**Background**

A builder of precision positioning stages needs a direct-drive axis for inspection and light assembly machines. Screw drives are too slow for these machines, and any detent force shows up as ripple in the scan. The builder wants an ironless linear servo motor to build in. The stage supplies the rails, carriage, scale, buffers, limit switches and guards.

**Goals**

- Thrust of 120 N continuous, moving or at rest, and 480 N for 1 s.
- Speed of 3 m/s.
- Accelerate 4 kg of carriage and work at 2 g within the continuous thrust.
- Stroke of at least 225 mm with even thrust throughout. Fixed parts can be set end to end for longer axes.
- No detent force with the power off.
- At most 50 W of heat at rated thrust and speed.
- Pole position reported at power-up without moving, and a warning of winding overheating.
- The moving part can be changed without dismantling the fixed part.

**Constraints**

- Room, over the stroke and including the first 25 mm of cable: 560 mm long, 185 mm wide, 60 mm high.
- Mass up to 18 kg, of which at most 1.5 kg moves.
- Supply is a 230 V servo drive with a 320 V DC bus, 5 V for sensors, three commutation inputs and a motor temperature input.
- The fixed part bolts down onto the machine base from above with M6 cap screws and 6 mm dowels. The moving part sits on an upward-facing carriage seat beside it, with M6 cap screws and 4 mm dowels.
- Both seats are flat within 0.1 mm and parallel within 0.05 mm. Their height difference is held within 0.1 mm of the figure that the motor's designer names.
- Indoor air at 25 °C. The carriage sheds heat at 0.2 K/W.
- Insulation test: 1.5 kV, winding to earth.
- 300 motors a year, at a factory cost of about 900 euros each, tooling included.

**Design reasoning**

**What has to move, and how hard**

The continuous case comes first. With 1.3 kg of moving part, 2 g takes (4 + 1.3) × 19.6 = 104 N. I allow 1.5 N for eddy drag at 3 m/s, which leaves about 14 N of the 120 N.

Either the coils or the magnets can move. Moving magnets would need no trailing cable, but a magnet track weighs about 28 kg/m. A 252 mm length is 7 kg, and 2 g would then take 216 N. So the coils move, in a flat forcer, and the magnets stay.

**One row of magnets or two**

The forcer has no iron, so the magnets must drive their field through its whole thickness. I take blocks 8 mm thick and 18 mm wide at a pole pitch of 21 mm, with 14.4 mm between two facing rows. With a cautious 1.32 T of remanence the fundamental at mid-gap is 1.64 × sinh(8π/21) / sinh(15.2π/21) = 0.51 T. Averaged over the coil's height it is about 0.57 T.

A single row facing plain steel leaves about 0.32 T in the coils. That costs 1.8 times the current and over three times the copper loss, about 130 W against a limit of 50 W. Two full rows it is, 24 magnets each.

A 15 mm pitch would drop the mid-gap field to 0.35 T. At 28 mm, nine coils would be 336 mm long, and with 225 mm of stroke that makes 561 mm, over the room. A Halbach array would give more field but needs extra magnet types and harder bonding. The cost aim keeps me to one plain block, 71 × 18 × 8 mm, turned over for the other polarity.

**Nine flat coils**

Three coils lie over four poles, so the coil pitch is 28 mm and neighbours are 240 electrical degrees apart. Overlapping coils would use the gap better, but their ends must be formed past each other. Side by side, all nine are the same flat coil from one mandrel, which suits the price.

Six coils would raise the copper loss by half, to 62 W. Twelve would be 336 mm long and miss the room again. Nine take 252 mm. An even pole count lets butted tracks carry on the alternation, so I choose 24 poles: 504 mm of track and 252 mm of stroke. The end magnets stop 1.5 mm short of the track's ends, so the 3 mm space between magnets also holds across a joint.

Each coil has 154 turns of 0.67 mm copper. Two 71 mm sides in 0.57 T, with a winding factor of 0.92, give about 73 N per ampere rms for the whole motor. I rate it at 71 N/A for the weaker field at the magnets' ends. That means 1.7 A continuous and 6.8 A peak. A phase is 3 × 154 × 0.191 m = 88 m of wire, or 4.3 ohm cold. Warm, at 4.8 ohm, the loss is 3 × 1.69² × 4.8 = 41 W, plus about 4 W of eddy loss at full speed.

At 3 m/s the back-EMF is 71 V rms a phase. Peak current adds 33 V, so the line needs 104 × √6 = 255 V of the 320 V bus.

**Holding two rows apart**

The fundamental pulls the rows together with about 1.9 kN. I design for 2.8 kN. A U cut from one steel block would start at 22 kg, and its inner faces would be hard to grind. I build it from two steel yokes and an aluminium spacer, 53 mm high in all.

The yokes are S235, 11.5 mm thick. An 8 mm counterbore sinks the screw heads and leaves 3.5 mm beneath them. Bending at the spacer is only 12 MPa. Taken as a cantilever, each yoke bends about 0.02 mm at the open edge; I allow 0.1 mm with the joint's give.

Ten M6 × 16 screws hold each yoke. Prying about the spacer's groove floor loads each with 280 × 48.5 / 9 = 1.5 kN, against roughly 5 kN of preload. They enter the aluminium by 12.5 mm, about two diameters.

Aluminium saves about 2 kg over a steel spacer and draws no flux from the magnet ends 3 mm away. Its 30 mm height sets the gap, so I hold it to 0.02 mm. Extruding it would still leave both clamping faces to mill, so at 300 a year it is milled from bar. The yokes are milled from stress-relieved flat, ground and nickel plated. No piece needs a die.

Square edges would cut hands and wire insulation. The yokes and the spacer therefore have 0.5 mm chamfers along their outer edges and the groove's lips. The edges that remain, with all those of the bar's wiring channel, are brushed round by 0.2 mm before plating or anodising. Only the magnets' seats are left out and just deburred: over the bond, no more than 0.2 mm of their wall holds a magnet to its pitch, and a round would take it.

**A blade that must not conduct**

A metal frame round the coils would brake itself in the gap, so the blade is quartz-filled epoxy on glass cloth, cast under vacuum round the coils. It is 12.6 mm thick: 11.2 mm of coil and 0.7 mm of skin on each face. That leaves 0.9 mm of running clearance a side. Seat height (0.1), flatness of both seats (0.2), parallelism (0.05 over the forcer's 30 mm wide seat, so 0.2 at the blade's far edge) and yoke deflection (0.1) can use 0.6 mm. That leaves 0.3 mm for the motor's own tolerances, still to be summed. But if the carriage seat's 0.1 mm of flatness can fall across those 30 mm, it moves the far edge by 0.4 mm, and nothing is left. The builder must rule that out, or the spacer must grow. The forcer's seat stands 19.8 mm above the track's, and that is the figure I give the stage builder.

Epoxy carries heat poorly, so an aluminium bar outside the track wraps the coils' front ends across 0.3 mm of resin and glass cloth. It stops 3 mm short of the magnets. Its seat stands 0.4 mm proud of all resin, so metal alone meets the carriage. I estimate 66 °C at the hottest turn at rated thrust and full speed. At rest, one phase can carry √2 times the rms current, so its coils' copper loss and their rise over the carriage double, to roughly 100 °C. Both are still to be tested.

**Wires, sensors and one cable**

A channel in the bar's underside holds the crimped splices, clear of the winding. Three Hall latches sit on the fingers of a thin FR4 board, in the windows of the last three coils. The 28 mm spacing puts them 240 electrical degrees apart, which is 120 the other way round. Three 120 °C thermistors lie on the inner turns of the middle coils, one per phase, because inner turns run hottest.

One 7 mm shielded drag-chain cable carries power and signals. A crimped ferrule bears on the bay wall inside the bar and takes the pull. The earth core is screwed to the bar. The builder clamps the cable to the carriage.

The track has an earth wire of its own. Mounting screws alone could be a poor path, and leave the track live if the blade rubs through to the winding. A tinned brass strap behind the track joins a 4 mm² wire to both yokes and the spacer, with an M4 screw in each. Toothed washers bite into the yokes' nickel and into a spot on the spacer that is kept free of anodising. On every track, continuity is measured from the wire to all three, at 0.1 ohm or less. The builder takes the wire to the machine's earth.

**Closing the track, and opening it again**

Magnets are bonded into 0.3 mm deep seats that set their pitch. Two dowels put the rows pole over pole. The upper yoke can't be lowered by hand against 2.8 kN, so eight M6 holes in its back edge bolt it to a jack. The pull acts 69.5 mm in front of that edge, so prying about its lower corner, where the chamfer begins, loads each jack screw with 2800 × 69.5 / (8 × 5.25) = 4.6 kN. The earth strap goes on after the jack has left, and comes off before the track is opened.

The coils are spliced and checked for resistance before casting. Afterwards the forcer is one unit. It enters from an open end of the track and leaves the same way.

**Check against the brief**

- Thrust, 120 N and 480 N: calculated at 1.7 A and 6.8 A; to be tested.
- 3 m/s: met by calculation, 255 V of 320 V at peak thrust.
- 4 kg at 2 g: met by calculation, about 106 N of 120 N, if rails and drag chain take less than the 14 N left; the builder has yet to give their friction.
- Stroke: met, 252 mm for the 225 mm asked, extendable with butted tracks. Evenness of thrust is to be tested.
- Detent force: met, no iron runs between the magnets.
- Heat: 45 W calculated; to be tested.
- Pole position and overheating signals: provided; to be tested.
- Changing the moving part: open. It comes out, with its cable, only if the stage lets the carriage run about 255 mm past one end of the track, which I must ask the builder. The dowels keep the forcer from being lifted off inside the gap.
- Room: met. The forcer overhangs the track by 1.5 mm at each end of travel, so 507 mm long; 170 mm wide with 26 mm of cable in front and the earth wire behind; 53 mm high. The limits are 560, 185 and 60 mm.
- Mass: met by estimate, about 15.5 kg of 18 kg, with 1.3 kg of 1.5 kg moving.
- Mounting: screws and dowels met, with five M6 screws down through the track, four through the bar, and a dowel hole and slot under each. The running clearance isn't shown until the motor's tolerances are summed and the flatness question is answered; then to be gauged on the stage.
- 1.5 kV: to be tested. Between winding and bar there is 0.4 mm of solid insulation.
- Cost: not costed; parts, winding, casting and tooling must be priced against the 900 euros before release. Stock material, one magnet, one coil and no dies serve it.

I accept some weak spots. A potted forcer can't be repaired. The hottest turn may reach about 140 °C when a thermistor trips, within class F's 155 °C. The bar has thin places: 1 mm from the carriage counterbores to its front face and to the wiring channel, and 1.1 mm above the earth screw's hole.

design.py (build123d, millimetres) builds the pieces and their assembly, and ends with product, the parts list, where each made piece names the folder of its shop programs. Its other words: bodies: what moves as one, the first standing still; joins: how the copies of a body hold; joints: a tree, each at 0 in the pose drawn; cables: drawn only; order: each copy with the way it comes from, and how far; show: about six seconds of the product at work; stands: false if it is held, hung or bolted down; mounted: what a wall, door or bench holds; hosted: borne by the machine named in part_of; part_of: the larger machine; in_place: wound, tied or threaded where it sits; yearly: how many are made in a year; spec: the ratings, loads, sizes and flows of such a product; drives: what moves each axis; tools: tool points with their payload; tolerances: datums, sizes and fits that matter, by piece.

FILE: design.py
"""Ironless three-phase linear motor: a U-shaped track with two full rows of magnets, and a potted nine-coil forcer."""
import math

from build123d import *


# ---- Track: x along the travel, y from the open edge to the back, z up from the seat
POLE = 21
POLES = 24
TRACK_L = POLES * POLE  # both yokes, both rows and the spacer
TRACK_W = 105
YOKE_T = 11.5
MAGNET_W, MAGNET_L, MAGNET_T = 18, 71, 8
BOND = 0.1  # epoxy under a magnet; glass beads in it set the thickness
SEAT_DEPTH, SEAT_PLAY, SEAT_R = 0.3, 0.1, 4.2  # a shallow seat for each magnet sets the pitch
SEAT_W, SEAT_L = MAGNET_W + 2 * SEAT_PLAY, MAGNET_L + SEAT_R
ROW_H = MAGNET_T + BOND - SEAT_DEPTH
GAP = 14.4  # between the magnet rows
SPACER_W = 31
SPACER_H = GAP + 2 * ROW_H
GROOVE_DEPTH = 10  # the forcer's free edge runs in it
SPACER_Y = TRACK_W - SPACER_W
UPPER_YOKE_Z = YOKE_T + SPACER_H
MAGNET_XS = [(k + 0.5) * POLE for k in range(POLES)]

# One line of M6 holes in five groups of three: yoke screw, mounting screw (ISO 4762 M6, the builder's), yoke screw
HOLE_Y = TRACK_W - 12
HOLE_STEP, HOLE_GROUPS = 26, 5
MOUNT_XS = [TRACK_L / 2 + 4 * HOLE_STEP * (k - HOLE_GROUPS // 2) for k in range(HOLE_GROUPS)]
SCREW_XS = [x + side * HOLE_STEP for x in MOUNT_XS for side in (-1, 1)]
M6, M6_CORE, M6_CLEAR = 6, 5, 7
M3, M3_CORE = 3, 2.5
YOKE_CBORE_D = 13
YOKE_CBORE_DEPTH = 8
YOKE_SCREW_L, SPACER_TAP_DEPTH = 16, 14.5
LEAD_IN = 0.5
DRILL_POINT = 140

# Two h8 dowels slip through the spacer and put the rows pole over pole; a blind hole and slot in each yoke shut them in
DOWEL_D, DOWEL_L, DOWEL_PILOT = 6, 40, 5.8
BETWEEN_GROUPS_XS = [x + 2 * HOLE_STEP for x in MOUNT_XS[:-1]]
DOWEL_X, DOWEL_SLOT_X = BETWEEN_GROUPS_XS[1::2]
DOWEL_DEPTH, DOWEL_PILOT_DEPTH, DOWEL_SLOT_L = 6, 7, 8
BASE_PIN_X, BASE_SLOT_X, BASE_PIN_Y = MOUNT_XS[0], MOUNT_XS[-1], SPACER_Y  # for ISO 2338 6 mm dowels of the stage's base

# Eight M6 holes in the upper yoke's back edge bolt it to the jack that lowers and lifts it against the rows' pull
JACK_XS = [x + side * HOLE_STEP / 2 for x in BETWEEN_GROUPS_XS for side in (-1, 1)]
JACK_TAP_DEPTH, JACK_DRILL_DEPTH = 12, 15
EDGE = 0.5  # chamfers along the yokes and the spacer; their other edges are brushed round by 0.2 mm, but the magnets' seats only deburred

# A strap behind the track bonds both yokes and the spacer to the track's earth wire; it comes off before the jack is bolted on
M4, M4_CORE, M4_CLEAR = 4, 3.3, 4.3
STRAP_X, STRAP_ZS = BETWEEN_GROUPS_XS[0], (YOKE_T / 2, YOKE_T + SPACER_H / 2, UPPER_YOKE_Z + YOKE_T / 2)
STRAP_W, STRAP_T, STRAP_SCREW_L = 10, 1, 8
STRAP_HOLE = (M4, 8, M4_CORE, 10, LEAD_IN / 2)  # as blind_hole takes it
STRAP_WASHER_D, STRAP_WASHER_T = 8, 0.5  # DIN 6798 A
STRAP_Y = TRACK_W + STRAP_WASHER_T
LUG_Y = STRAP_Y + STRAP_T
LUG_D, LUG_T, LUG_W, LUG_L = 9, 1, 4, 10  # the wire's ring terminal, under the middle screw
EARTH_WIRE_D, EARTH_WIRE_OUT, EARTH_WIRE_START, EARTH_WIRE_RISE = 4.4, 26, 7, 0.3
TRACK_BACK = LUG_Y + EARTH_WIRE_RISE + EARTH_WIRE_D

# ---- Forcer: x from its middle, y as on the track, z up from its seat
RUNNING_GAP = 0.9
RELIEF = 0.4  # all resin stays this far over the seat, so that only the bar lies on the carriage
FORCER_L = 255
BAR_T = RELIEF + GAP - 2 * RUNNING_GAP
FORCER_FRONT, FORCER_BACK = -33, 82.5
FRONT_CHAMFER, BACK_CHAMFER = 5, 2
FORCER_X = 260  # where it stands on the track
FORCER_Z = YOKE_T + ROW_H + RUNNING_GAP - RELIEF

# Three coils over four poles, in the order U, W, V
COILS, PHASES = 9, 3
COIL_PITCH = 4 * POLE / PHASES
COIL_XS = [(k - COILS // 2) * COIL_PITCH for k in range(COILS)]
COIL_Y = MAGNET_L / 2
# A coil is one length of round self-bonding wire (IEC 60317, class 180, grade 1B), wound outward on a split mandrel.
# One end climbs as a spiral beside the other's layers (alpha winding), so that both leave the outer layer.
# It is baked, and coated with blue epoxy; the sizes include the coat
WINDOW_W, WINDOW_L, WINDOW_R = 10, 73, 1
COPPER_D, WIRE_D = 0.67, 0.75  # bare, and at most over its enamel and bond coat
LAYERS, LAYER_TURNS = 11, 14
BUILD, COIL_COAT = 8.7, 0.1
SKIN = 0.7  # glass cloth and resin on both faces of the coils and on their windows' walls
WINDOW_DRAFT = 1  # of the resin in the windows, for the mould's cores
COIL_H = BAR_T - RELIEF - 2 * SKIN
COIL_W, COIL_L, COIL_R = WINDOW_W + 2 * BUILD, WINDOW_L + 2 * BUILD, WINDOW_R + BUILD
COIL_FRONT, WINDOW_FRONT = COIL_Y - COIL_L / 2, COIL_Y - WINDOW_L / 2
COIL_Z = RELIEF + SKIN
COIL_PLAY = 0.3  # a side: resin, and against the bar a strip of glass cloth in it
COIL_ROOM_W, COIL_ROOM_L, COIL_ROOM_R = COIL_W + 2 * COIL_PLAY, COIL_L + 2 * COIL_PLAY, COIL_R + COIL_PLAY
COIL_ROOM_FRONT = COIL_FRONT - COIL_PLAY
STROKE = TRACK_L - COILS * COIL_PITCH

# The aluminium bar wraps the coil ends and takes their heat to the carriage; the blade in the gap is an insulator
SEAM_Y = -3  # where the bar ends, between the coils
CARRIAGE_XS, CARRIAGE_Y = (-112, -34, 34, 112), -26.5  # ISO 4762 M6, the builder's
CARRIAGE_HOLE_D, CARRIAGE_CBORE_D, CARRIAGE_CBORE_DEPTH = 6.6, 11, 6.5
PIN_X, PIN_SLOT_X = -101, 101  # a hole and a slot for ISO 2338 4 mm dowels of the carriage
PIN_D, PIN_PILOT, PIN_DEPTH, PIN_PILOT_DEPTH, PIN_SLOT_L = 4, 3.8, 5, 6, 6
CABLE_D, CABLE_HOLE_D, CABLE_MOUTH_D, CABLE_OUT, CABLE_Z = 7, 7.4, 8.2, 26, 7

# Wiring channel in the bar's underside, filled with the blade's resin; the seat runs on before and behind it
CHANNEL_HALF, CHANNEL_BACK, CHANNEL_FRONT, CHANNEL_TOP = 125, -12, -20, 10
SMALL_R, POCKET_R = 1.6, 3
BAY_FRONT, CABLE_BAY_TOP, EARTH_BAY_TOP = -29.5, 11.6, 5.6
CABLE_BAY, EARTH_BAY, HALL_BAY = (-7.5, 15), (-7.5, 27.5), (60, 92)
NOTCH_W, NOTCH_TOP = 11, 4  # a low notch lets each coil's tails into the channel
EARTH_X, EARTH_Y, EARTH_SCREW_L = 23, -25.3, 5
EARTH_TAP_DEPTH, EARTH_DRILL_DEPTH = 5.5, 6.3
TAG_HOLE, TAG_RING, TAG_T, TAG_REACH, TAG_W, TAG_EYE = 3.2, 5.5, 0.3, 10.5, 3, 1.4
WASHER_D, WASHER_T = 6, 0.4  # DIN 6798 A
TAG_Z = EARTH_BAY_TOP - WASHER_T - TAG_T
# A ferrule crimped on the cable's jacket bears on the bay's wall, and both are cast in
FERRULE_D, FERRULE_L, JACKET_END = 8.2, 4, -25

# The tails are sleeved, and joined in the channel by crimped splices, clear of the winding
TAIL_X, TAIL_Z, TAIL_R = 3.6, 2.6, 2
SPLICE_D, SPLICE_L, SPLICE_Y, SPLICE_Z, LINK_LANE = 3, 5, -15, 4.6, -17.6
WIRE_BESIDE = SPLICE_D / 3
TAIL_END = TAIL_X + TAIL_R + SPLICE_L  # from the coil's middle: the start to the left, the finish to the right
START_TAIL = [(-TAIL_X, COIL_FRONT + WIRE_D, TAIL_Z), (-TAIL_X, COIL_FRONT - TAIL_R, TAIL_Z), (-TAIL_X, SPLICE_Y, SPLICE_Z), (-TAIL_END, SPLICE_Y, SPLICE_Z)]
FINISH_TAIL = [(TAIL_X, COIL_FRONT + WIRE_D, TAIL_Z), (TAIL_X, LINK_LANE, TAIL_Z), (TAIL_END, LINK_LANE, TAIL_Z)]
STAR_X = COIL_XS[-1] + TAIL_END - SPLICE_L  # the star point's splice sits on the last finish

# Hall board: three fingers reach under the last three coils' ends and hold a latch in each window, in the magnets' full field.
# The latches lie 120 electrical degrees apart, each in phase with the line voltage of the other two phases
HALL_XS = COIL_XS[-PHASES:]
BOARD_X, BOARD_Z, BOARD_T = HALL_XS[1], RELIEF + 0.2, 0.4
FINGER_W, FINGER_TIP, HALL_Y = 8.4, 8, 4.9
BOARD_HALF, BOARD_BACK = COIL_PITCH + FINGER_W / 2, -13
BOARD_LAP, BOARD_PLAY = 3, 0.2  # beside the bay, and in the recess that locates it
BOARD_TOP = BOARD_Z + BOARD_T
PAD_XS, PAD_Y = range(66, 90, 5), -27.5  # solder pads: ground, U, 5 V, W, V
PARTS_H, PARTS_COVER = 1.3, 0.6  # resin covers the parts on the fingers

# A thermistor in the window of one coil of each phase, on the inner turn, which runs hottest.
# Its thin leads pass under the coil's end, in the skin, and through the notch
PTC_XS = COIL_XS[PHASES:-PHASES]
PTC_L, PTC_T = 4, 2
PTC_WIRE_D, PTC_WIRE_R = 0.4, 1.2
PTC_WIRE_Z = BOARD_Z + PTC_WIRE_D / 2
PTC_Y, PTC_Z = WINDOW_FRONT + PTC_T / 2, PTC_WIRE_Z + PTC_WIRE_R + PTC_T / 2

# Wires inside the channel
CORE_D, SIGNAL_D, LINK_D = 1.35, 0.6, 1.1
FEED_CORES = ((-1.2, 1.1), (-1.7, -0.2), (-1, -1.4))  # places in the cable's section
EARTH_CORE, HALL_CORE, PTC_CORES = (0.4, -1.6), (1.1, 0.4), ((-0.3, 0.3), (0.1, 1.5))
HALL_BUNDLE = [(SIGNAL_D * math.cos(math.radians(72 * k)), SIGNAL_D * math.sin(math.radians(72 * k))) for k in (4, 0, 1, 3, 2)]
FEED_LANES, HALL_LANE, PTC_LANE = (-18.8, -17, -15.2), -16.8, -13.5
FEED_ZS, HALL_LEAD_Z, EARTH_LOOP_Z = (9, 7.4, 7.4), 8.5, 6
PTC_LEAD_Z, PTC_BRIDGE_Z, LINK_RISE = 9, 7, 1.2

UP = (Align.CENTER, Align.CENTER, Align.MIN)
DOWN = (Align.CENTER, Align.CENTER, Align.MAX)
OVER, TO_FRONT, TO_BACK = (180, 0, 0), (90, 0, 0), (-90, 0, 0)
INWARD, OUTWARD, LEFT, RIGHT, ABOVE, BELOW = [0, 1, 0], [0, -1, 0], [-1, 0, 0], [1, 0, 0], [0, 0, 1], [0, 0, -1]


def point_length(d):
    """Length of a drill's point."""
    return d / 2 / math.tan(math.radians(DRILL_POINT / 2))


def blind_hole(d, depth, pilot_d, pilot_depth, lead_in):
    """A reamed or tapped hole down from z = 0, with its lead-in and the pilot drill's point."""
    with BuildPart() as hole:
        with BuildSketch(Plane.XZ):
            Polygon((0, 0), (0, -pilot_depth - point_length(pilot_d)), (pilot_d / 2, -pilot_depth), (pilot_d / 2, -depth),
                    (d / 2, -depth), (d / 2, -lead_in), (d / 2 + lead_in, 0), align=None)
        revolve(axis=Axis.Z)
    return hole.part


def blind_slot(length, d, depth):
    """A dowel's slot along x, down from z = 0, with its lead-in."""
    with BuildPart() as slot:
        with BuildSketch():
            SlotOverall(length, d)
        extrude(amount=-depth)
        with BuildSketch():
            SlotOverall(length + 2 * LEAD_IN, d + 2 * LEAD_IN)
        extrude(amount=-LEAD_IN, taper=45)
    return slot.part


# Outlines are corners (x, y, radius), anticlockwise
def rounded(corners):
    with BuildSketch() as shape:
        Polygon(*[(x, y) for x, y, r in corners], align=None)
        for radius in sorted({r for x, y, r in corners if r}):
            places = [(x, y) for x, y, r in corners if r == radius]
            fillet([v for v in shape.vertices() if any(math.dist((v.X, v.Y), place) < 0.01 for place in places)], radius)
    return shape.sketch


def spans(middles, width):
    return [(x - width / 2, x + width / 2) for x in middles]


def lobes(ends, base, tip, r):
    """Lobes that stand out from the line y = base, left to right."""
    return [(x, y, r) for a, b in ends for x, y in ((a, base), (a, tip), (b, tip), (b, base))]


def magnet_seat(x, length, r, front=0):
    """Open in front; its round corners lie behind the magnet."""
    return [(x + SEAT_W / 2, front, 0), (x + SEAT_W / 2, length, r), (x - SEAT_W / 2, length, r), (x - SEAT_W / 2, front, 0)]


def channel_outline(*bays):
    return [(-CHANNEL_HALF, CHANNEL_BACK, POCKET_R), (-CHANNEL_HALF, CHANNEL_FRONT, POCKET_R), *lobes(bays, CHANNEL_FRONT, BAY_FRONT, POCKET_R),
            (CHANNEL_HALF, CHANNEL_FRONT, POCKET_R), (CHANNEL_HALF, CHANNEL_BACK, POCKET_R)]


def board_front(play):
    """The board's front edge, so far inside the channel's and the recess's walls."""
    neck = CHANNEL_FRONT + play
    return [(BOARD_X - BOARD_HALF, neck, SMALL_R),
            *lobes([(HALL_BAY[0] - BOARD_LAP + play, HALL_BAY[1] + BOARD_LAP - play)], neck, BAY_FRONT + play, SMALL_R), (BOARD_X + BOARD_HALF, neck, SMALL_R)]


FINGERS = lobes(spans(HALL_XS, FINGER_W), BOARD_BACK, FINGER_TIP, SMALL_R)[1:-1]  # the outer two are flush with the board's ends
HALL_BOARD = [(x - BOARD_X, y, r) for x, y, r in (*board_front(BOARD_PLAY), *reversed(FINGERS))]
BOARD_RECESS = [(BOARD_X - BOARD_HALF, CHANNEL_BACK, 0), (BOARD_X - BOARD_HALF, CHANNEL_FRONT, 0), *board_front(0)[1:-1],
                (BOARD_X + BOARD_HALF, CHANNEL_FRONT, 0), (BOARD_X + BOARD_HALF, CHANNEL_BACK, 0)]
CABLE_POCKET = lobes([CABLE_BAY], CHANNEL_FRONT + 2, BAY_FRONT, POCKET_R)
NOTCH = lobes(spans([0], NOTCH_W), 0, CHANNEL_FRONT, 0)
WIRING_POCKETS = [(channel_outline(EARTH_BAY, HALL_BAY), EARTH_BAY_TOP), (channel_outline(CABLE_BAY, HALL_BAY), CHANNEL_TOP), (CABLE_POCKET, CABLE_BAY_TOP)]

# Places of what is cast into the forcer
COIL_PLACES = [Location((x, 0, 0)) for x in COIL_XS]
SPLICE_PLACES = [Location(place, (0, 90, 0)) for place in (*((x - TAIL_END, SPLICE_Y, SPLICE_Z) for x in COIL_XS), (STAR_X, LINK_LANE, TAIL_Z))]
PTC_PLACES = [Location((x, PTC_Y, PTC_Z)) for x in PTC_XS]
BOARD_PLACE = Location((BOARD_X, 0, BOARD_Z))
CABLE_PLACE, FERRULE_PLACE = Location((0, JACKET_END, CABLE_Z), TO_FRONT), Location((0, BAY_FRONT, CABLE_Z), TO_BACK)
WASHER_PLACE = Location((EARTH_X, EARTH_Y, EARTH_BAY_TOP - WASHER_T))
TAG_PLACE, EARTH_SCREW_PLACE = Location((EARTH_X, EARTH_Y, TAG_Z), (0, 0, 180)), Location((EARTH_X, EARTH_Y, TAG_Z), OVER)


def coil_pockets():
    """The nine coils' room, with the walls between them left out."""
    with BuildSketch() as pockets:
        with Locations([(x, COIL_Y) for x in COIL_XS]):
            RectangleRounded(COIL_ROOM_W, COIL_ROOM_L, COIL_ROOM_R)
        with Locations((0, COIL_Y)):
            Rectangle(COIL_XS[-1] - COIL_XS[0], 2 * (COIL_Y - SEAM_Y))
    return pockets.sketch


def bar_hollow(start):
    """Scallops, wiring channel, bays and notches, from z = start."""
    scallops, notch, pockets = coil_pockets(), rounded(NOTCH), [(rounded(outline), top) for outline, top in (*WIRING_POCKETS, (BOARD_RECESS, BOARD_TOP))]
    with BuildPart() as hollow:
        for sketch, top in [(scallops, BAR_T), *pockets]:
            with BuildSketch(Plane.XY.offset(start)):
                add(sketch)
            extrude(amount=top - start)
        with BuildSketch(Plane.XY.offset(start)):
            with Locations([(x, 0) for x in COIL_XS]):
                add(notch)
        extrude(amount=NOTCH_TOP - start)
    return hollow.part


# ---- Track pieces
def make_lower_yoke():
    dowel_hole, dowel_slot = blind_hole(DOWEL_D, DOWEL_DEPTH, DOWEL_PILOT, DOWEL_PILOT_DEPTH, LEAD_IN), blind_slot(DOWEL_SLOT_L, DOWEL_D, DOWEL_DEPTH)
    seat, strap_hole = rounded(magnet_seat(0, SEAT_L, SEAT_R)), blind_hole(*STRAP_HOLE)
    with BuildPart() as yoke:
        Box(TRACK_L, TRACK_W, YOKE_T, align=Align.MIN)
        chamfer(yoke.edges(), EDGE)
        with Locations(Location((STRAP_X, TRACK_W, YOKE_T / 2), TO_BACK)):
            add(strap_hole, mode=Mode.SUBTRACT)
        with BuildSketch(Plane.XY.offset(YOKE_T)):
            with Locations([(x, 0) for x in MAGNET_XS]):
                add(seat)
        extrude(amount=-SEAT_DEPTH, mode=Mode.SUBTRACT)
        with Locations([(x, HOLE_Y, YOKE_T) for x in MOUNT_XS]):
            Hole(M6_CLEAR / 2)
        with Locations([Location((x, HOLE_Y, 0), OVER) for x in SCREW_XS]):  # counterbores from below
            CounterBoreHole(M6_CLEAR / 2, YOKE_CBORE_D / 2, YOKE_CBORE_DEPTH)
        with Locations(Location((BASE_PIN_X, BASE_PIN_Y, 0), OVER), Location((DOWEL_X, HOLE_Y, YOKE_T))):
            add(dowel_hole, mode=Mode.SUBTRACT)
        with Locations(Location((BASE_SLOT_X, BASE_PIN_Y, 0), OVER), Location((DOWEL_SLOT_X, HOLE_Y, YOKE_T))):
            add(dowel_slot, mode=Mode.SUBTRACT)
    return yoke.part


def make_upper_yoke():
    dowel_hole, dowel_slot = blind_hole(DOWEL_D, DOWEL_DEPTH, DOWEL_PILOT, DOWEL_PILOT_DEPTH, LEAD_IN), blind_slot(DOWEL_SLOT_L, DOWEL_D, DOWEL_DEPTH)
    jack_hole, seat = blind_hole(M6, JACK_TAP_DEPTH, M6_CORE, JACK_DRILL_DEPTH, LEAD_IN / 2), rounded(magnet_seat(0, SEAT_L, SEAT_R))
    strap_hole = blind_hole(*STRAP_HOLE)
    with BuildPart() as yoke:
        Box(TRACK_L, TRACK_W, YOKE_T, align=Align.MIN)
        chamfer(yoke.edges(), EDGE)
        with Locations(Location((STRAP_X, TRACK_W, YOKE_T / 2), TO_BACK)):
            add(strap_hole, mode=Mode.SUBTRACT)
        with BuildSketch():
            with Locations([(x, 0) for x in MAGNET_XS]):
                add(seat)
        extrude(amount=SEAT_DEPTH, mode=Mode.SUBTRACT)
        with Locations([(x, HOLE_Y, YOKE_T) for x in SCREW_XS + MOUNT_XS]):
            CounterBoreHole(M6_CLEAR / 2, YOKE_CBORE_D / 2, YOKE_CBORE_DEPTH)
        for cut, x in ((dowel_hole, DOWEL_X), (dowel_slot, DOWEL_SLOT_X)):
            with Locations(Location((x, HOLE_Y, 0), OVER)):
                add(cut, mode=Mode.SUBTRACT)
        with Locations([Location((x, TRACK_W, YOKE_T / 2), TO_BACK) for x in JACK_XS]):
            add(jack_hole, mode=Mode.SUBTRACT)
    return yoke.part


def make_spacer():
    """Round the strap's hole its back is kept free of anodising"""
    y, strap_hole = HOLE_Y - SPACER_Y, blind_hole(*STRAP_HOLE)
    with BuildPart() as spacer:
        Box(TRACK_L, SPACER_W, SPACER_H, align=Align.MIN)
        chamfer(spacer.edges(), EDGE)
        with BuildSketch(Plane.YZ):  # the groove, with chamfered lips
            Polygon((0, ROW_H - EDGE), (EDGE, ROW_H), (GROOVE_DEPTH, ROW_H), (GROOVE_DEPTH, ROW_H + GAP),
                    (EDGE, ROW_H + GAP), (0, ROW_H + GAP + EDGE), align=None)
        extrude(amount=TRACK_L, mode=Mode.SUBTRACT)
        with Locations(Location((STRAP_X, SPACER_W, SPACER_H / 2), TO_BACK)):
            add(strap_hole, mode=Mode.SUBTRACT)
        with Locations([(x, y, SPACER_H) for x in MOUNT_XS]):
            Hole(M6_CLEAR / 2)
        with Locations([(x, y, SPACER_H) for x in SCREW_XS]):
            Hole(M6_CORE / 2)
        for z, turn in ((SPACER_H, (0, 0, 0)), (0, OVER)):  # tapped and chamfered from both sides
            with Locations([Location((x, y, z), turn) for x in SCREW_XS]):
                Cylinder(M6 / 2, SPACER_TAP_DEPTH, align=DOWN, mode=Mode.SUBTRACT)
            with Locations([Location((x, y, z), turn) for x in (DOWEL_X, DOWEL_SLOT_X)]):
                CounterSinkHole(DOWEL_D / 2, DOWEL_D / 2 + LEAD_IN, counter_sink_angle=90)
    return spacer.part


def make_earth_strap():
    with BuildPart() as strap:
        with BuildSketch():
            SlotOverall(STRAP_ZS[-1] - STRAP_ZS[0] + STRAP_W, STRAP_W, rotation=90)
            with Locations([(0, z - STRAP_ZS[1]) for z in STRAP_ZS]):
                Circle(M4_CLEAR / 2, mode=Mode.SUBTRACT)
        extrude(amount=STRAP_T)
    return strap.part


def make_magnet():
    """Magnetised through its thickness, north at +z."""
    with BuildPart() as magnet:
        Box(MAGNET_W, MAGNET_L, MAGNET_T)
    return magnet.part


# ---- Forcer pieces
def make_mounting_bar():
    """All edges, the wiring channel's too, are brushed round by 0.2 mm before anodising; drawn sharp"""
    hollow = bar_hollow(0)
    pin_hole, pin_slot = blind_hole(PIN_D, PIN_DEPTH, PIN_PILOT, PIN_PILOT_DEPTH, LEAD_IN), blind_slot(PIN_SLOT_L, PIN_D, PIN_DEPTH)
    with BuildPart() as bar:
        with BuildSketch() as plan:
            with Locations((0, FORCER_FRONT)):
                Rectangle(FORCER_L, SEAM_Y - FORCER_FRONT, align=(Align.CENTER, Align.MIN))
            chamfer(plan.vertices().group_by(Axis.Y)[0], FRONT_CHAMFER)
        extrude(amount=BAR_T)
        add(hollow, mode=Mode.SUBTRACT)
        with Locations([(x, CARRIAGE_Y, BAR_T) for x in CARRIAGE_XS]):
            CounterBoreHole(CARRIAGE_HOLE_D / 2, CARRIAGE_CBORE_D / 2, CARRIAGE_CBORE_DEPTH)
        for cut, x in ((pin_hole, PIN_X), (pin_slot, PIN_SLOT_X)):
            with Locations(Location((x, CARRIAGE_Y, 0), OVER)):
                add(cut, mode=Mode.SUBTRACT)
        with Locations((EARTH_X, EARTH_Y, EARTH_BAY_TOP)):
            Cylinder(M3_CORE / 2, EARTH_DRILL_DEPTH, align=UP, mode=Mode.SUBTRACT)
            Cylinder(M3 / 2, EARTH_TAP_DEPTH, align=UP, mode=Mode.SUBTRACT)
        with Locations(Location((0, FORCER_FRONT, CABLE_Z), TO_FRONT)):
            CounterSinkHole(CABLE_HOLE_D / 2, CABLE_MOUTH_D / 2, BAY_FRONT - FORCER_FRONT, counter_sink_angle=90)
    return bar.part


def tail(corners):
    """A wire that leaves the coil toward the front, and bends at each corner between its ends."""
    with BuildPart() as wire:
        with BuildLine() as path:
            FilletPolyline(*corners, radius=TAIL_R)
        with BuildSketch(Plane.XZ.offset(-corners[0][1])):
            with Locations(corners[0][::2]):
                Circle(WIRE_D / 2)
        sweep(path=path.wire())
    return wire.part


def make_coil():
    """The turns are drawn as one ring, and the finish tail only as far as its first bend"""
    tails = [tail(corners) for corners in (START_TAIL, FINISH_TAIL)]
    with BuildPart() as coil:
        with BuildSketch(Plane.XY.offset(COIL_Z)):
            with Locations((0, COIL_Y)):
                RectangleRounded(COIL_W, COIL_L, COIL_R)
                RectangleRounded(WINDOW_W, WINDOW_L, WINDOW_R, mode=Mode.SUBTRACT)
        extrude(amount=COIL_H)
        add(tails)
    return coil.part


def make_hall_board():
    plan = rounded(HALL_BOARD)
    with BuildPart() as board:
        extrude(plan, BOARD_T)
    return board.part


# A wire's way is a list of points (place, direction)
def core_way(start, lane, z, side, *way):
    """A core of the motor cable: from its place in the jacket's end it turns to one side into its lane, and goes on."""
    return [((start[0], JACKET_END, CABLE_Z + start[1]), INWARD), ((start[0] + side[0] * (lane - JACKET_END), lane, z), side), *way]


def link_way(x, passed, end):
    """The finish tail of the coil at x, left long and sleeved: it rises a step over each coil's tail that it passes, and ends in a splice."""
    way = [(x + TAIL_END, LINK_LANE, TAIL_Z), *((x + k * COIL_PITCH + TAIL_X, LINK_LANE, TAIL_Z + k * LINK_RISE) for k in range(1, passed + 1)), end]
    return [(place, RIGHT) for place in way]


FEED_WAYS = [core_way(start, lane, z, LEFT, ((x + COIL_PITCH / 2, lane, z), LEFT), ((x - TAIL_END + SPLICE_L, SPLICE_Y, SPLICE_Z + WIRE_BESIDE), LEFT))
             for start, lane, z, x in zip(FEED_CORES, FEED_LANES, FEED_ZS, COIL_XS)]
SERIES_WAYS = [link_way(x, PHASES - 1, (x + PHASES * COIL_PITCH - TAIL_END, SPLICE_Y, SPLICE_Z + WIRE_BESIDE)) for x in COIL_XS[:-PHASES]]


def wire_room(way):
    """What a phase wire takes of the resin; drawn without its insulation"""
    places, directions = zip(*way)
    with BuildPart() as room:
        with BuildLine() as path:
            Spline(*places, tangents=directions)
        with BuildSketch(Plane(places[0], z_dir=directions[0])):
            Circle(WIRE_D / 2)
        sweep(path=path.wire())
    return room.part


def make_potting():
    """Cast under vacuum round the winding and into the bar. The mould sets the blade's faces from the bar's seat; its cores, sleeved in glass cloth, locate the coils by their windows."""
    hollow, phase_wires = bar_hollow(RELIEF), [wire_room(way) for way in FEED_WAYS + SERIES_WAYS]
    coil, splice, thermistor = make_coil(), make_splice(), make_thermistor()
    cast_in = [*(place * coil for place in COIL_PLACES), *(place * splice for place in SPLICE_PLACES),
               *(place * thermistor for place in PTC_PLACES), BOARD_PLACE * make_hall_board(), CABLE_PLACE * make_motor_cable(),
               FERRULE_PLACE * make_cable_ferrule(), WASHER_PLACE * make_earth_washer(), TAG_PLACE * make_earth_tag(), EARTH_SCREW_PLACE * make_earth_screw()]
    with BuildPart() as resin:
        with BuildSketch(Plane.XY.offset(RELIEF)) as plan:
            with Locations((0, SEAM_Y)):
                Rectangle(FORCER_L, FORCER_BACK - SEAM_Y, align=(Align.CENTER, Align.MIN))
            chamfer(plan.vertices().group_by(Axis.Y)[-1], BACK_CHAMFER)
        extrude(amount=BAR_T - RELIEF)
        add(hollow)
        with BuildSketch(Plane.XY.offset(BAR_T)):  # the windows stay open inside their skin
            with Locations([(x, COIL_Y) for x in COIL_XS]):
                RectangleRounded(WINDOW_W - 2 * SKIN, WINDOW_L - 2 * SKIN, WINDOW_R)
        extrude(amount=COIL_Z - BAR_T, taper=WINDOW_DRAFT, mode=Mode.SUBTRACT)
        with Locations([(x, WINDOW_FRONT, COIL_Z) for x in HALL_XS]):
            Box(WINDOW_W, FINGER_TIP + WINDOW_R - WINDOW_FRONT, PARTS_H + PARTS_COVER, align=(Align.CENTER, Align.MIN, Align.MIN))
        with Locations([(x, WINDOW_FRONT, COIL_Z) for x in PTC_XS]):  # resin covers each thermistor
            Box(WINDOW_W, PTC_T + PARTS_COVER, PTC_Z + PTC_T / 2 + PARTS_COVER - COIL_Z, align=(Align.CENTER, Align.MIN, Align.MIN))
        add(cast_in, mode=Mode.SUBTRACT)
        add(phase_wires, mode=Mode.SUBTRACT)
        with Locations(TAG_PLACE):  # none gets between tag and washer
            Cylinder(TAG_HOLE / 2, TAG_T + WASHER_T, align=UP, mode=Mode.SUBTRACT)
        with BuildSketch(Plane.XY.offset(BOARD_TOP)):  # what the board's parts take is drawn as rooms
            with Locations([(x, 0) for x in HALL_XS]):
                Rectangle(FINGER_W, FINGER_TIP, align=(Align.CENTER, Align.MIN))
            with Locations((HALL_BAY[0] + SMALL_R, BAY_FRONT + SMALL_R)):
                Rectangle(HALL_BAY[1] - HALL_BAY[0] - 2 * SMALL_R, CHANNEL_FRONT - BAY_FRONT - SMALL_R, align=Align.MIN)
        extrude(amount=PARTS_H, mode=Mode.SUBTRACT)
    return resin.part


# ---- Bought parts
def sleeve(d, bore, length):
    with BuildPart() as tube:
        Cylinder(d / 2, length, align=UP)
        Hole(bore / 2)
    return tube.part


def make_splice():
    """Crimped shut, in its shrink sleeve; drawn with one wire's bore"""
    return sleeve(SPLICE_D, WIRE_D, SPLICE_L)


def make_cable_ferrule():
    """Drawn round, without the dents of its crimp"""
    return sleeve(FERRULE_D, CABLE_D, FERRULE_L)


def make_thermistor():
    with BuildPart() as bead:
        Box(PTC_L, PTC_T, PTC_T)
        fillet(bead.edges(), PTC_T / 4)
    return bead.part


def make_motor_cable():
    """The jacketed end; the rest is clamped on the carriage and runs on through the builder's drag chain"""
    with BuildPart() as cable:
        Cylinder(CABLE_D / 2, JACKET_END - FORCER_FRONT + CABLE_OUT, align=UP)
    return cable.part


def make_earth_tag():
    with BuildPart() as tag:
        with BuildSketch():
            Circle(TAG_RING / 2)
            SlotCenterPoint((TAG_REACH / 2, 0), (TAG_REACH, 0), TAG_W)
            Circle(TAG_HOLE / 2, mode=Mode.SUBTRACT)
            with Locations((TAG_REACH, 0)):
                Circle(TAG_EYE / 2, mode=Mode.SUBTRACT)
        extrude(amount=TAG_T)
    return tag.part


def make_earth_washer():
    """Its teeth bite into the bar's bare seat; drawn pressed flat"""
    return sleeve(WASHER_D, TAG_HOLE, WASHER_T)


def socket_screw(d, length, head, key, key_depth):
    """head: the outline (r, z) of the head from the shank to its top."""
    top, tip = head[-1][1], d / 10
    with BuildPart() as screw:
        with BuildSketch(Plane.XZ):
            Polygon((0, -length), (d / 2 - tip, -length), (d / 2, tip - length), *head, (0, top), align=None)
        revolve(axis=Axis.Z)
        with BuildSketch(Plane.XY.offset(top)):
            RegularPolygon(key / 2, 6, major_radius=False)
        extrude(amount=-key_depth, mode=Mode.SUBTRACT)
    return screw.part


def make_yoke_screw():
    """ISO 4762"""
    return socket_screw(M6, YOKE_SCREW_L, [(M6 / 2, 0), (5, 0), (5, 5.4), (4.5, 6)], key=5, key_depth=3.3)


def make_earth_screw():
    """ISO 7380"""
    return socket_screw(M3, EARTH_SCREW_L, [(M3 / 2, 0), (2.85, 0), (2.85, 0.25), (2.6, 0.66), (2, 1.2), (1.25, 1.65)], key=2, key_depth=1)


def make_strap_screw():
    """ISO 7380"""
    return socket_screw(M4, STRAP_SCREW_L, [(M4 / 2, 0), (3.8, 0), (3.8, 0.3), (3.45, 0.9), (2.7, 1.6), (1.65, 2.2)], key=2.5, key_depth=1.3)


def make_strap_washer():
    """Its teeth bite into the track's metal; drawn pressed flat"""
    return sleeve(STRAP_WASHER_D, M4_CLEAR, STRAP_WASHER_T)


def make_earth_lead():
    """The ring terminal and the start of the wire; the rest runs on to the machine's earth"""
    with BuildPart() as wire:
        with BuildSketch():
            Circle(LUG_D / 2)
            with Locations((LUG_L / 2, 0)):
                Rectangle(LUG_L, LUG_W)
            Circle(M4_CLEAR / 2, mode=Mode.SUBTRACT)
        extrude(amount=LUG_T)
        with Locations(Location((EARTH_WIRE_START, 0, EARTH_WIRE_RISE + EARTH_WIRE_D / 2), (0, 90, 0))):
            Cylinder(EARTH_WIRE_D / 2, EARTH_WIRE_OUT, align=UP)
    return wire.part


def make_dowel():
    """ISO 2338"""
    with BuildPart() as dowel:
        Cylinder(DOWEL_D / 2, DOWEL_L, align=UP)
        chamfer(dowel.edges().filter_by(GeomType.CIRCLE), DOWEL_D / 10)
    return dowel.part


def on_forcer(x, y, z):
    return [FORCER_X + x, y, FORCER_Z + z]


def pole_place(k, z):
    """Every second magnet is turned over; the two of a pole point the same way, north facing south."""
    return Location((MAGNET_XS[k], MAGNET_L / 2, z), (0, 180 * (k % 2), 0))


if __name__ == "__main__":
    magnet, yoke_screw, dowel = make_magnet(), make_yoke_screw(), make_dowel()
    strap_washer, strap_screw = make_strap_washer(), make_strap_screw()
    coil, splice, thermistor, forcer = make_coil(), make_splice(), make_thermistor(), Location(on_forcer(0, 0, 0))
    assembly = Compound(children=[
        Location((0, 0, 0)) * make_lower_yoke(),  # Lower yoke-1
        Location((0, SPACER_Y, YOKE_T)) * make_spacer(),  # Spacer-1
        Location((0, 0, UPPER_YOKE_Z)) * make_upper_yoke(),  # Upper yoke-1
        *[pole_place(k, YOKE_T + ROW_H - MAGNET_T / 2) * magnet for k in range(POLES)],  # Magnet
        *[pole_place(k, UPPER_YOKE_Z - ROW_H + MAGNET_T / 2) * magnet for k in range(POLES)],  # Magnet
        *[Location((x, HOLE_Y, YOKE_T - DOWEL_DEPTH)) * dowel for x in (DOWEL_X, DOWEL_SLOT_X)],  # Dowel
        *[Location((x, HOLE_Y, YOKE_CBORE_DEPTH), OVER) * yoke_screw for x in SCREW_XS],  # Yoke screw with thread lock
        *[Location((x, HOLE_Y, UPPER_YOKE_Z + YOKE_T - YOKE_CBORE_DEPTH)) * yoke_screw for x in SCREW_XS],  # Yoke screw with thread lock
        *[Location((STRAP_X, TRACK_W, z), TO_BACK) * strap_washer for z in STRAP_ZS],  # Strap washer
        Location((STRAP_X, STRAP_Y, STRAP_ZS[1]), TO_BACK) * make_earth_strap(),  # Earth strap-1
        Location((STRAP_X, LUG_Y, STRAP_ZS[1]), TO_BACK) * make_earth_lead(),  # Earth lead-1
        *[Location((STRAP_X, y, z), TO_BACK) * strap_screw for y, z in zip((LUG_Y, LUG_Y + LUG_T, LUG_Y), STRAP_ZS)],  # Strap screw with thread lock
        forcer * make_mounting_bar(),  # Mounting bar-1
        forcer * make_potting(),  # Potting-1
        *[forcer * place * coil for place in COIL_PLACES],  # Coil
        *[forcer * place * splice for place in SPLICE_PLACES],  # Splice
        *[forcer * place * thermistor for place in PTC_PLACES],  # Thermistor
        forcer * BOARD_PLACE * make_hall_board(),  # Hall board-1
        forcer * CABLE_PLACE * make_motor_cable(),  # Motor cable-1
        forcer * FERRULE_PLACE * make_cable_ferrule(),  # Cable ferrule-1
        forcer * WASHER_PLACE * make_earth_washer(),  # Earth washer-1
        forcer * TAG_PLACE * make_earth_tag(),  # Earth tag-1
        forcer * EARTH_SCREW_PLACE * make_earth_screw(),  # Earth screw with thread lock-1
    ])


def copies(name, count, first=1):
    return [f"{name}-{k}" for k in range(first, first + count)]


def lead(d, finish, *way):
    """A wire through points (place, direction) on the forcer."""
    return {"d": d, "finish": finish, "through": [["forcer", on_forcer(*place), list(direction)] for place, direction in way]}


def core(d, finish, *route):
    return lead(d, finish, *core_way(*route))


def link(way):
    return lead(LINK_D, "yellow plastic", *way)


def to_thermistor(x, z, side):
    """Out of the lane, down the channel's back wall, in through the notch, under the coil's end and up into the window."""
    foot = PTC_WIRE_Z + PTC_WIRE_R
    return [((x - side[0] * (z - foot), PTC_LANE, z), side), ((x, PTC_LANE, foot), BELOW), ((x, PTC_LANE + PTC_WIRE_R, PTC_WIRE_Z), INWARD),
            ((x, PTC_Y - PTC_WIRE_R, PTC_WIRE_Z), INWARD), ((x, PTC_Y, foot), ABOVE)]


def backward(way):
    return [(place, [-v for v in direction]) for place, direction in reversed(way)]


LOWER_MAGNETS, UPPER_MAGNETS = copies("Magnet", POLES), copies("Magnet", POLES, POLES + 1)
LOWER_SCREWS = copies("Yoke screw with thread lock", len(SCREW_XS))
UPPER_SCREWS = copies("Yoke screw with thread lock", len(SCREW_XS), len(SCREW_XS) + 1)
DOWELS = copies("Dowel", 2)
WINDING, THERMISTORS, (*SPLICES, STAR_SPLICE) = copies("Coil", COILS), copies("Thermistor", PHASES), copies("Splice", COILS + 1)
EARTH_STACK = ["Earth washer-1", "Earth tag-1", "Earth screw with thread lock-1"]
CAST_IN = [*WINDING, *SPLICES, STAR_SPLICE, *THERMISTORS, "Hall board-1", "Motor cable-1", "Cable ferrule-1"]
PTC_PIN = PTC_L / 4
PTC_END_LEADS = [to_thermistor(x + side[0] * PTC_PIN, PTC_LEAD_Z, side) for side, x in zip((LEFT, RIGHT), PTC_XS[::2])]
LEFT_END, RIGHT_END = (TRACK_L - STROKE) / 2 - FORCER_X, (TRACK_L + STROKE) / 2 - FORCER_X

# Calculated ratings. Star winding, 462 turns and 4.3 ohm a phase, cold. Thrust: 71 N/A over the whole stroke.
# Rated thrust holds moving or at rest, on a carriage of 0.2 K/W in air of 25 C.
THRUST, PEAK_THRUST, SPEED, AMPS = 120, 480, 3000, 1.7

product = {
    "name": "Ironless linear motor",
    "yearly": 300,
    "part_of": "linear motor stage",  # the stage has the rails, carriage, scale, buffers, limit switches and guards
    "stands": False,
    "mounted": ["Lower yoke-1"],
    "pieces": {
        "Lower yoke": {"folder": "lower_yoke", "material": "mild steel S235", "finish": "#f4f4f2 nickel"},
        "Upper yoke": {"folder": "upper_yoke", "material": "mild steel S235", "finish": "#f4f4f2 nickel"},
        "Spacer": {"folder": "spacer", "material": "aluminium 6061-T6", "finish": "#f4f4f4 anodised aluminium"},
        "Mounting bar": {"folder": "mounting_bar", "material": "aluminium 6061-T6", "finish": "#f4f4f4 anodised aluminium"},
        "Hall board": {"folder": "hall_board", "material": "FR4", "finish": "white plastic"},
        "Coil": {"folder": "coil", "material": "copper winding", "finish": "#29b8ff paint"},
        "Potting": {"bought": "quartz-filled translucent epoxy potting resin, 0.8 W/mK, class F, on glass cloth", "material": "epoxy", "finish": "clear", "grams": 152},
        "Magnet": {"bought": "NdFeB block magnet N48H 71 x 18 x 8, epoxy coated", "material": "sintered NdFeB", "finish": "#404040 paint", "grams": 77},
        "Dowel": {"bought": "ISO2338 6x40"},  # h8
        "Yoke screw with thread lock": {"bought": "ISO4762 M6x16", "finish": "stainless steel"},
        "Earth screw with thread lock": {"bought": "ISO7380 M3x5", "finish": "stainless steel"},
        "Earth washer": {"bought": "serrated lock washer M3, DIN 6798 A, 3.2 x 6 x 0.4", "material": "stainless steel", "finish": "stainless steel", "grams": 0.05},
        "Earth tag": {"bought": "solder tag M3, straight", "material": "brass, tinned", "finish": "tinned", "grams": 0.105},
        "Earth strap": {"folder": "earth_strap", "material": "brass, tinned", "finish": "tinned"},
        "Strap screw with thread lock": {"bought": "ISO7380 M4x8", "finish": "stainless steel"},
        "Strap washer": {"bought": "serrated lock washer M4, DIN 6798 A, 4.3 x 8 x 0.5", "material": "stainless steel", "finish": "stainless steel", "grams": 0.14},
        "Earth lead": {"bought": "green-yellow PUR earth wire 4 mm2, with M4 ring terminal", "material": "TPU", "finish": "#7fb81e plastic", "grams": 2},
        "Splice": {"bought": "parallel crimp splice for magnet wire, 0.5 to 1.5 mm2, in 600 V shrink sleeve", "material": "brass, tinned", "finish": "black plastic", "grams": 0.15},
        "Thermistor": {"bought": "PTC thermistor bead 120 C, DIN 44081, sleeved for 2.5 kV, triple-insulated 0.4 mm leads", "material": "ceramic",
                       "finish": "red plastic", "grams": 0.1},
        "Cable ferrule": {"bought": "crimp ferrule 7 x 8.2 x 4", "material": "brass, tinned", "finish": "tinned", "grams": 0.5},
        # Four cores of 1.35 and a screened bundle of 2.7 fill a circle of 4.7; wrap, braid and jacket add 1.15 a side
        "Motor cable": {"bought": "shielded PUR hybrid drag-chain cable 4 x 0.34 + (7 x 0.08 screened) mm2, 7 mm, 600 V", "material": "TPU", "finish": "#303030 plastic", "grams": 3},
    },
    "bodies": {
        "track": ["Lower yoke-1"],
        "forcer": ["Mounting bar-1", "Potting-1", *CAST_IN, *EARTH_STACK],
    },
    "joins": [
        *[[magnet, "Lower yoke-1", "glue"] for magnet in LOWER_MAGNETS],
        *[[magnet, "Upper yoke-1", "glue"] for magnet in UPPER_MAGNETS],
        *[[splice, coil, "crimp"] for splice, coil in zip((*SPLICES, STAR_SPLICE), (*WINDING, WINDING[-1]))],
        *[[thermistor, coil, "glue"] for thermistor, coil in zip(THERMISTORS, WINDING[PHASES:])],
        ["Hall board-1", "Mounting bar-1", "glue"],
        ["Cable ferrule-1", "Motor cable-1", "crimp"],
        *[[piece, "Potting-1", "glue"] for piece in ("Mounting bar-1", *CAST_IN)],
    ],
    # The forcer touches nothing here: it is screwed to the stage's carriage. The range keeps all coils over the magnets; the stage's buffers end it
    "joints": [{"name": "travel", "type": "slide", "on": "track", "moves": "forcer", "at": on_forcer(0, COIL_Y, (RELIEF + BAR_T) / 2), "axis": RIGHT,
                "range": [LEFT_END, RIGHT_END], "hosted": True}],
    "drives": [{"joint": "travel", "by": [LOWER_MAGNETS[POLES // 2], WINDING[COILS // 2]], "rated": THRUST, "peak": PEAK_THRUST, "speed": SPEED, "brake": False}],
    # The payload is carriage and work, sped up at 2 g; the stage's rails carry its weight, not the bar
    "tools": [{"on": "Mounting bar-1", "at": on_forcer(0, FORCER_FRONT + 2, 0), "payload_kg": 4}],
    # Supply rails, both from the stage's servo drive, which limits the current and whose safe torque off input is the stop circuit:
    #   phases, from a 320 V bus, 1.7 A rms and 6.8 A for 1 s: three 0.34 mm2 cores to the splices of the first three coils (U, W, V)
    #   sensors, 5 V 30 mA: five 0.08 mm2 cores to the Hall board's pads; U, V, W go to the commutation inputs
    # Thermistors: in series, on two cores to the drive's motor temperature input; they trip at 120 C, with their coil's hottest turn at about 140 C (class F).
    # Hall and thermistor cores share the cable's inner screen, which the drive grounds; it stays on the Hall cores up to their bay.
    # Earth: 0.34 mm2 core and outer shield, in a slack loop, to the tag on the bar. The track holds nothing live, and is earthed by its own 4 mm2 wire on the strap.
    # The inner screen, the thermistors' splices and the ways of the star, earth and sensor wires through the resin are left undrawn
    "cables": [
        *[lead(CORE_D, finish, *way) for finish, way in zip(("brown plastic", "grey plastic", "black plastic"), FEED_WAYS)],
        # From each coil's finish to the next start of its phase; the last three finishes meet in the star
        *[link(way) for way in SERIES_WAYS],
        link(link_way(COIL_XS[-3], 1, (STAR_X, LINK_LANE, TAIL_Z + WIRE_BESIDE))),
        link(link_way(COIL_XS[-2], 0, (STAR_X, LINK_LANE - WIRE_BESIDE, TAIL_Z))),
        core(CORE_D, "#7fb81e plastic", EARTH_CORE, CHANNEL_FRONT, EARTH_LOOP_Z, RIGHT, ((EARTH_X - TAG_REACH, EARTH_Y, TAG_Z + TAG_T + CORE_D / 2), OUTWARD)),
        *[core(SIGNAL_D, "white plastic", (HALL_CORE[0] + u, HALL_CORE[1] + v), HALL_LANE - u, HALL_LEAD_Z + v, RIGHT,
               ((HALL_BAY[0], HALL_LANE - u, HALL_LEAD_Z + v), RIGHT), ((x, PAD_Y, BOARD_TOP), BELOW)) for (u, v), x in zip(HALL_BUNDLE, PAD_XS)],
        *[core(SIGNAL_D, "blue plastic", start, PTC_LANE, PTC_LEAD_Z, side, way[0]) for start, side, way in zip(PTC_CORES, (LEFT, RIGHT), PTC_END_LEADS)],
        *[lead(PTC_WIRE_D, "blue plastic", *way) for way in PTC_END_LEADS],
        *[lead(PTC_WIRE_D, "blue plastic", *backward(to_thermistor(a + PTC_PIN, PTC_BRIDGE_Z, LEFT)), *to_thermistor(b - PTC_PIN, PTC_BRIDGE_Z, RIGHT))
          for a, b in zip(PTC_XS, PTC_XS[1:])],
    ],
    "order": [
        {"put": ["Lower yoke-1"]},
        {"put": LOWER_MAGNETS, "from": ABOVE, "travel": 20},  # a comb guides them into their seats, and holds them until the bond has cured
        {"put": DOWELS, "from": ABOVE, "travel": 20},
        {"put": ["Spacer-1"], "from": ABOVE, "travel": 45},
        {"put": LOWER_SCREWS, "from": BELOW, "travel": 30},
        {"group": "upper row", "steps": [{"put": ["Upper yoke-1"]}, {"put": UPPER_MAGNETS, "from": BELOW, "travel": 20}]},
        {"put": ["@upper row"], "from": ABOVE, "travel": 30},  # the rows pull with up to 2.8 kN: bolted to the jack, and guided by rods in the mounting holes
        {"put": UPPER_SCREWS, "from": ABOVE, "travel": 30},
        # From behind; then continuity is measured from the wire to both yokes and the spacer, at 0.1 ohm or less
        *[{"put": pieces, "from": INWARD, "travel": 20} for pieces in (
            copies("Strap washer", len(STRAP_ZS)), ["Earth strap-1"], ["Earth lead-1"], copies("Strap screw with thread lock", len(STRAP_ZS)))],
        {"group": "winding", "steps": [  # on the mould's cores; spliced, and tested for resistance
            {"put": WINDING},
            {"put": SPLICES, "from": LEFT, "travel": 8},
            {"put": [STAR_SPLICE], "from": RIGHT, "travel": 8},
            {"put": THERMISTORS, "from": BELOW, "travel": 20}]},
        {"group": "forcer", "steps": [  # in the open mould, seat up
            {"put": ["Mounting bar-1"]},
            {"put": ["Cable ferrule-1"], "from": BELOW, "travel": 20},
            {"put": ["Motor cable-1"], "from": OUTWARD, "travel": 20},  # pushed on out of the bay for crimping, and drawn back
            *[{"put": [piece], "from": BELOW, "travel": 20} for piece in EARTH_STACK],
            {"put": ["@winding"], "from": BELOW, "travel": 30},  # the cable's cores are spliced on before it is lowered
            {"put": ["Hall board-1"], "from": BELOW, "travel": 20},  # soldered to its cores first
            {"put": ["Potting-1"], "in_place": "poured"}]},  # the mould is shut, filled under vacuum and cured at 100 C; then 1.5 kV to earth, 3 kV to the sensors
        {"put": ["@forcer"], "from": LEFT, "travel": FORCER_X + FORCER_L},  # on the stage: dowelled and screwed to the carriage, which runs in from one end
    ],
    "show": [
        {"move": {"travel": RIGHT_END}, "seconds": 1},
        {"move": {"travel": LEFT_END}, "seconds": 1.5},
        *[{"move": {"travel": LEFT_END + k * STROKE / 3}, "seconds": 0.7} for k in (1, 2, 3)],
        {"move": {"travel": 0}, "seconds": 1},
    ],
    "tolerances": {  # the spacer's height sets the gap
        "Spacer": {"general": "ISO 2768-mK", "datums": [[TRACK_L / 2, SPACER_W / 4, 0], [DOWEL_X, HOLE_Y - SPACER_Y, SPACER_H / 2], [TRACK_L / 2, SPACER_W, SPACER_H / 2]],
                   "features": [{"at": [TRACK_L / 2, SPACER_W / 4, SPACER_H], "place": 0.02}]},
    },
    "spec": {
        "size": [TRACK_L, TRACK_BACK - FORCER_FRONT + CABLE_OUT, UPPER_YOKE_Z + YOKE_T],
        "grams": 15500,
        "volts": 320,  # the DC bus of a 230 V servo drive
        "watts": 45,  # copper and eddy loss at rated thrust and speed; the work done comes on top
        "loads": [{"on": "Upper yoke-1", "newtons": 2800, "way": BELOW, "at": [TRACK_L / 2, MAGNET_L / 2, UPPER_YOKE_Z]}],  # the rows' pull
    },
}
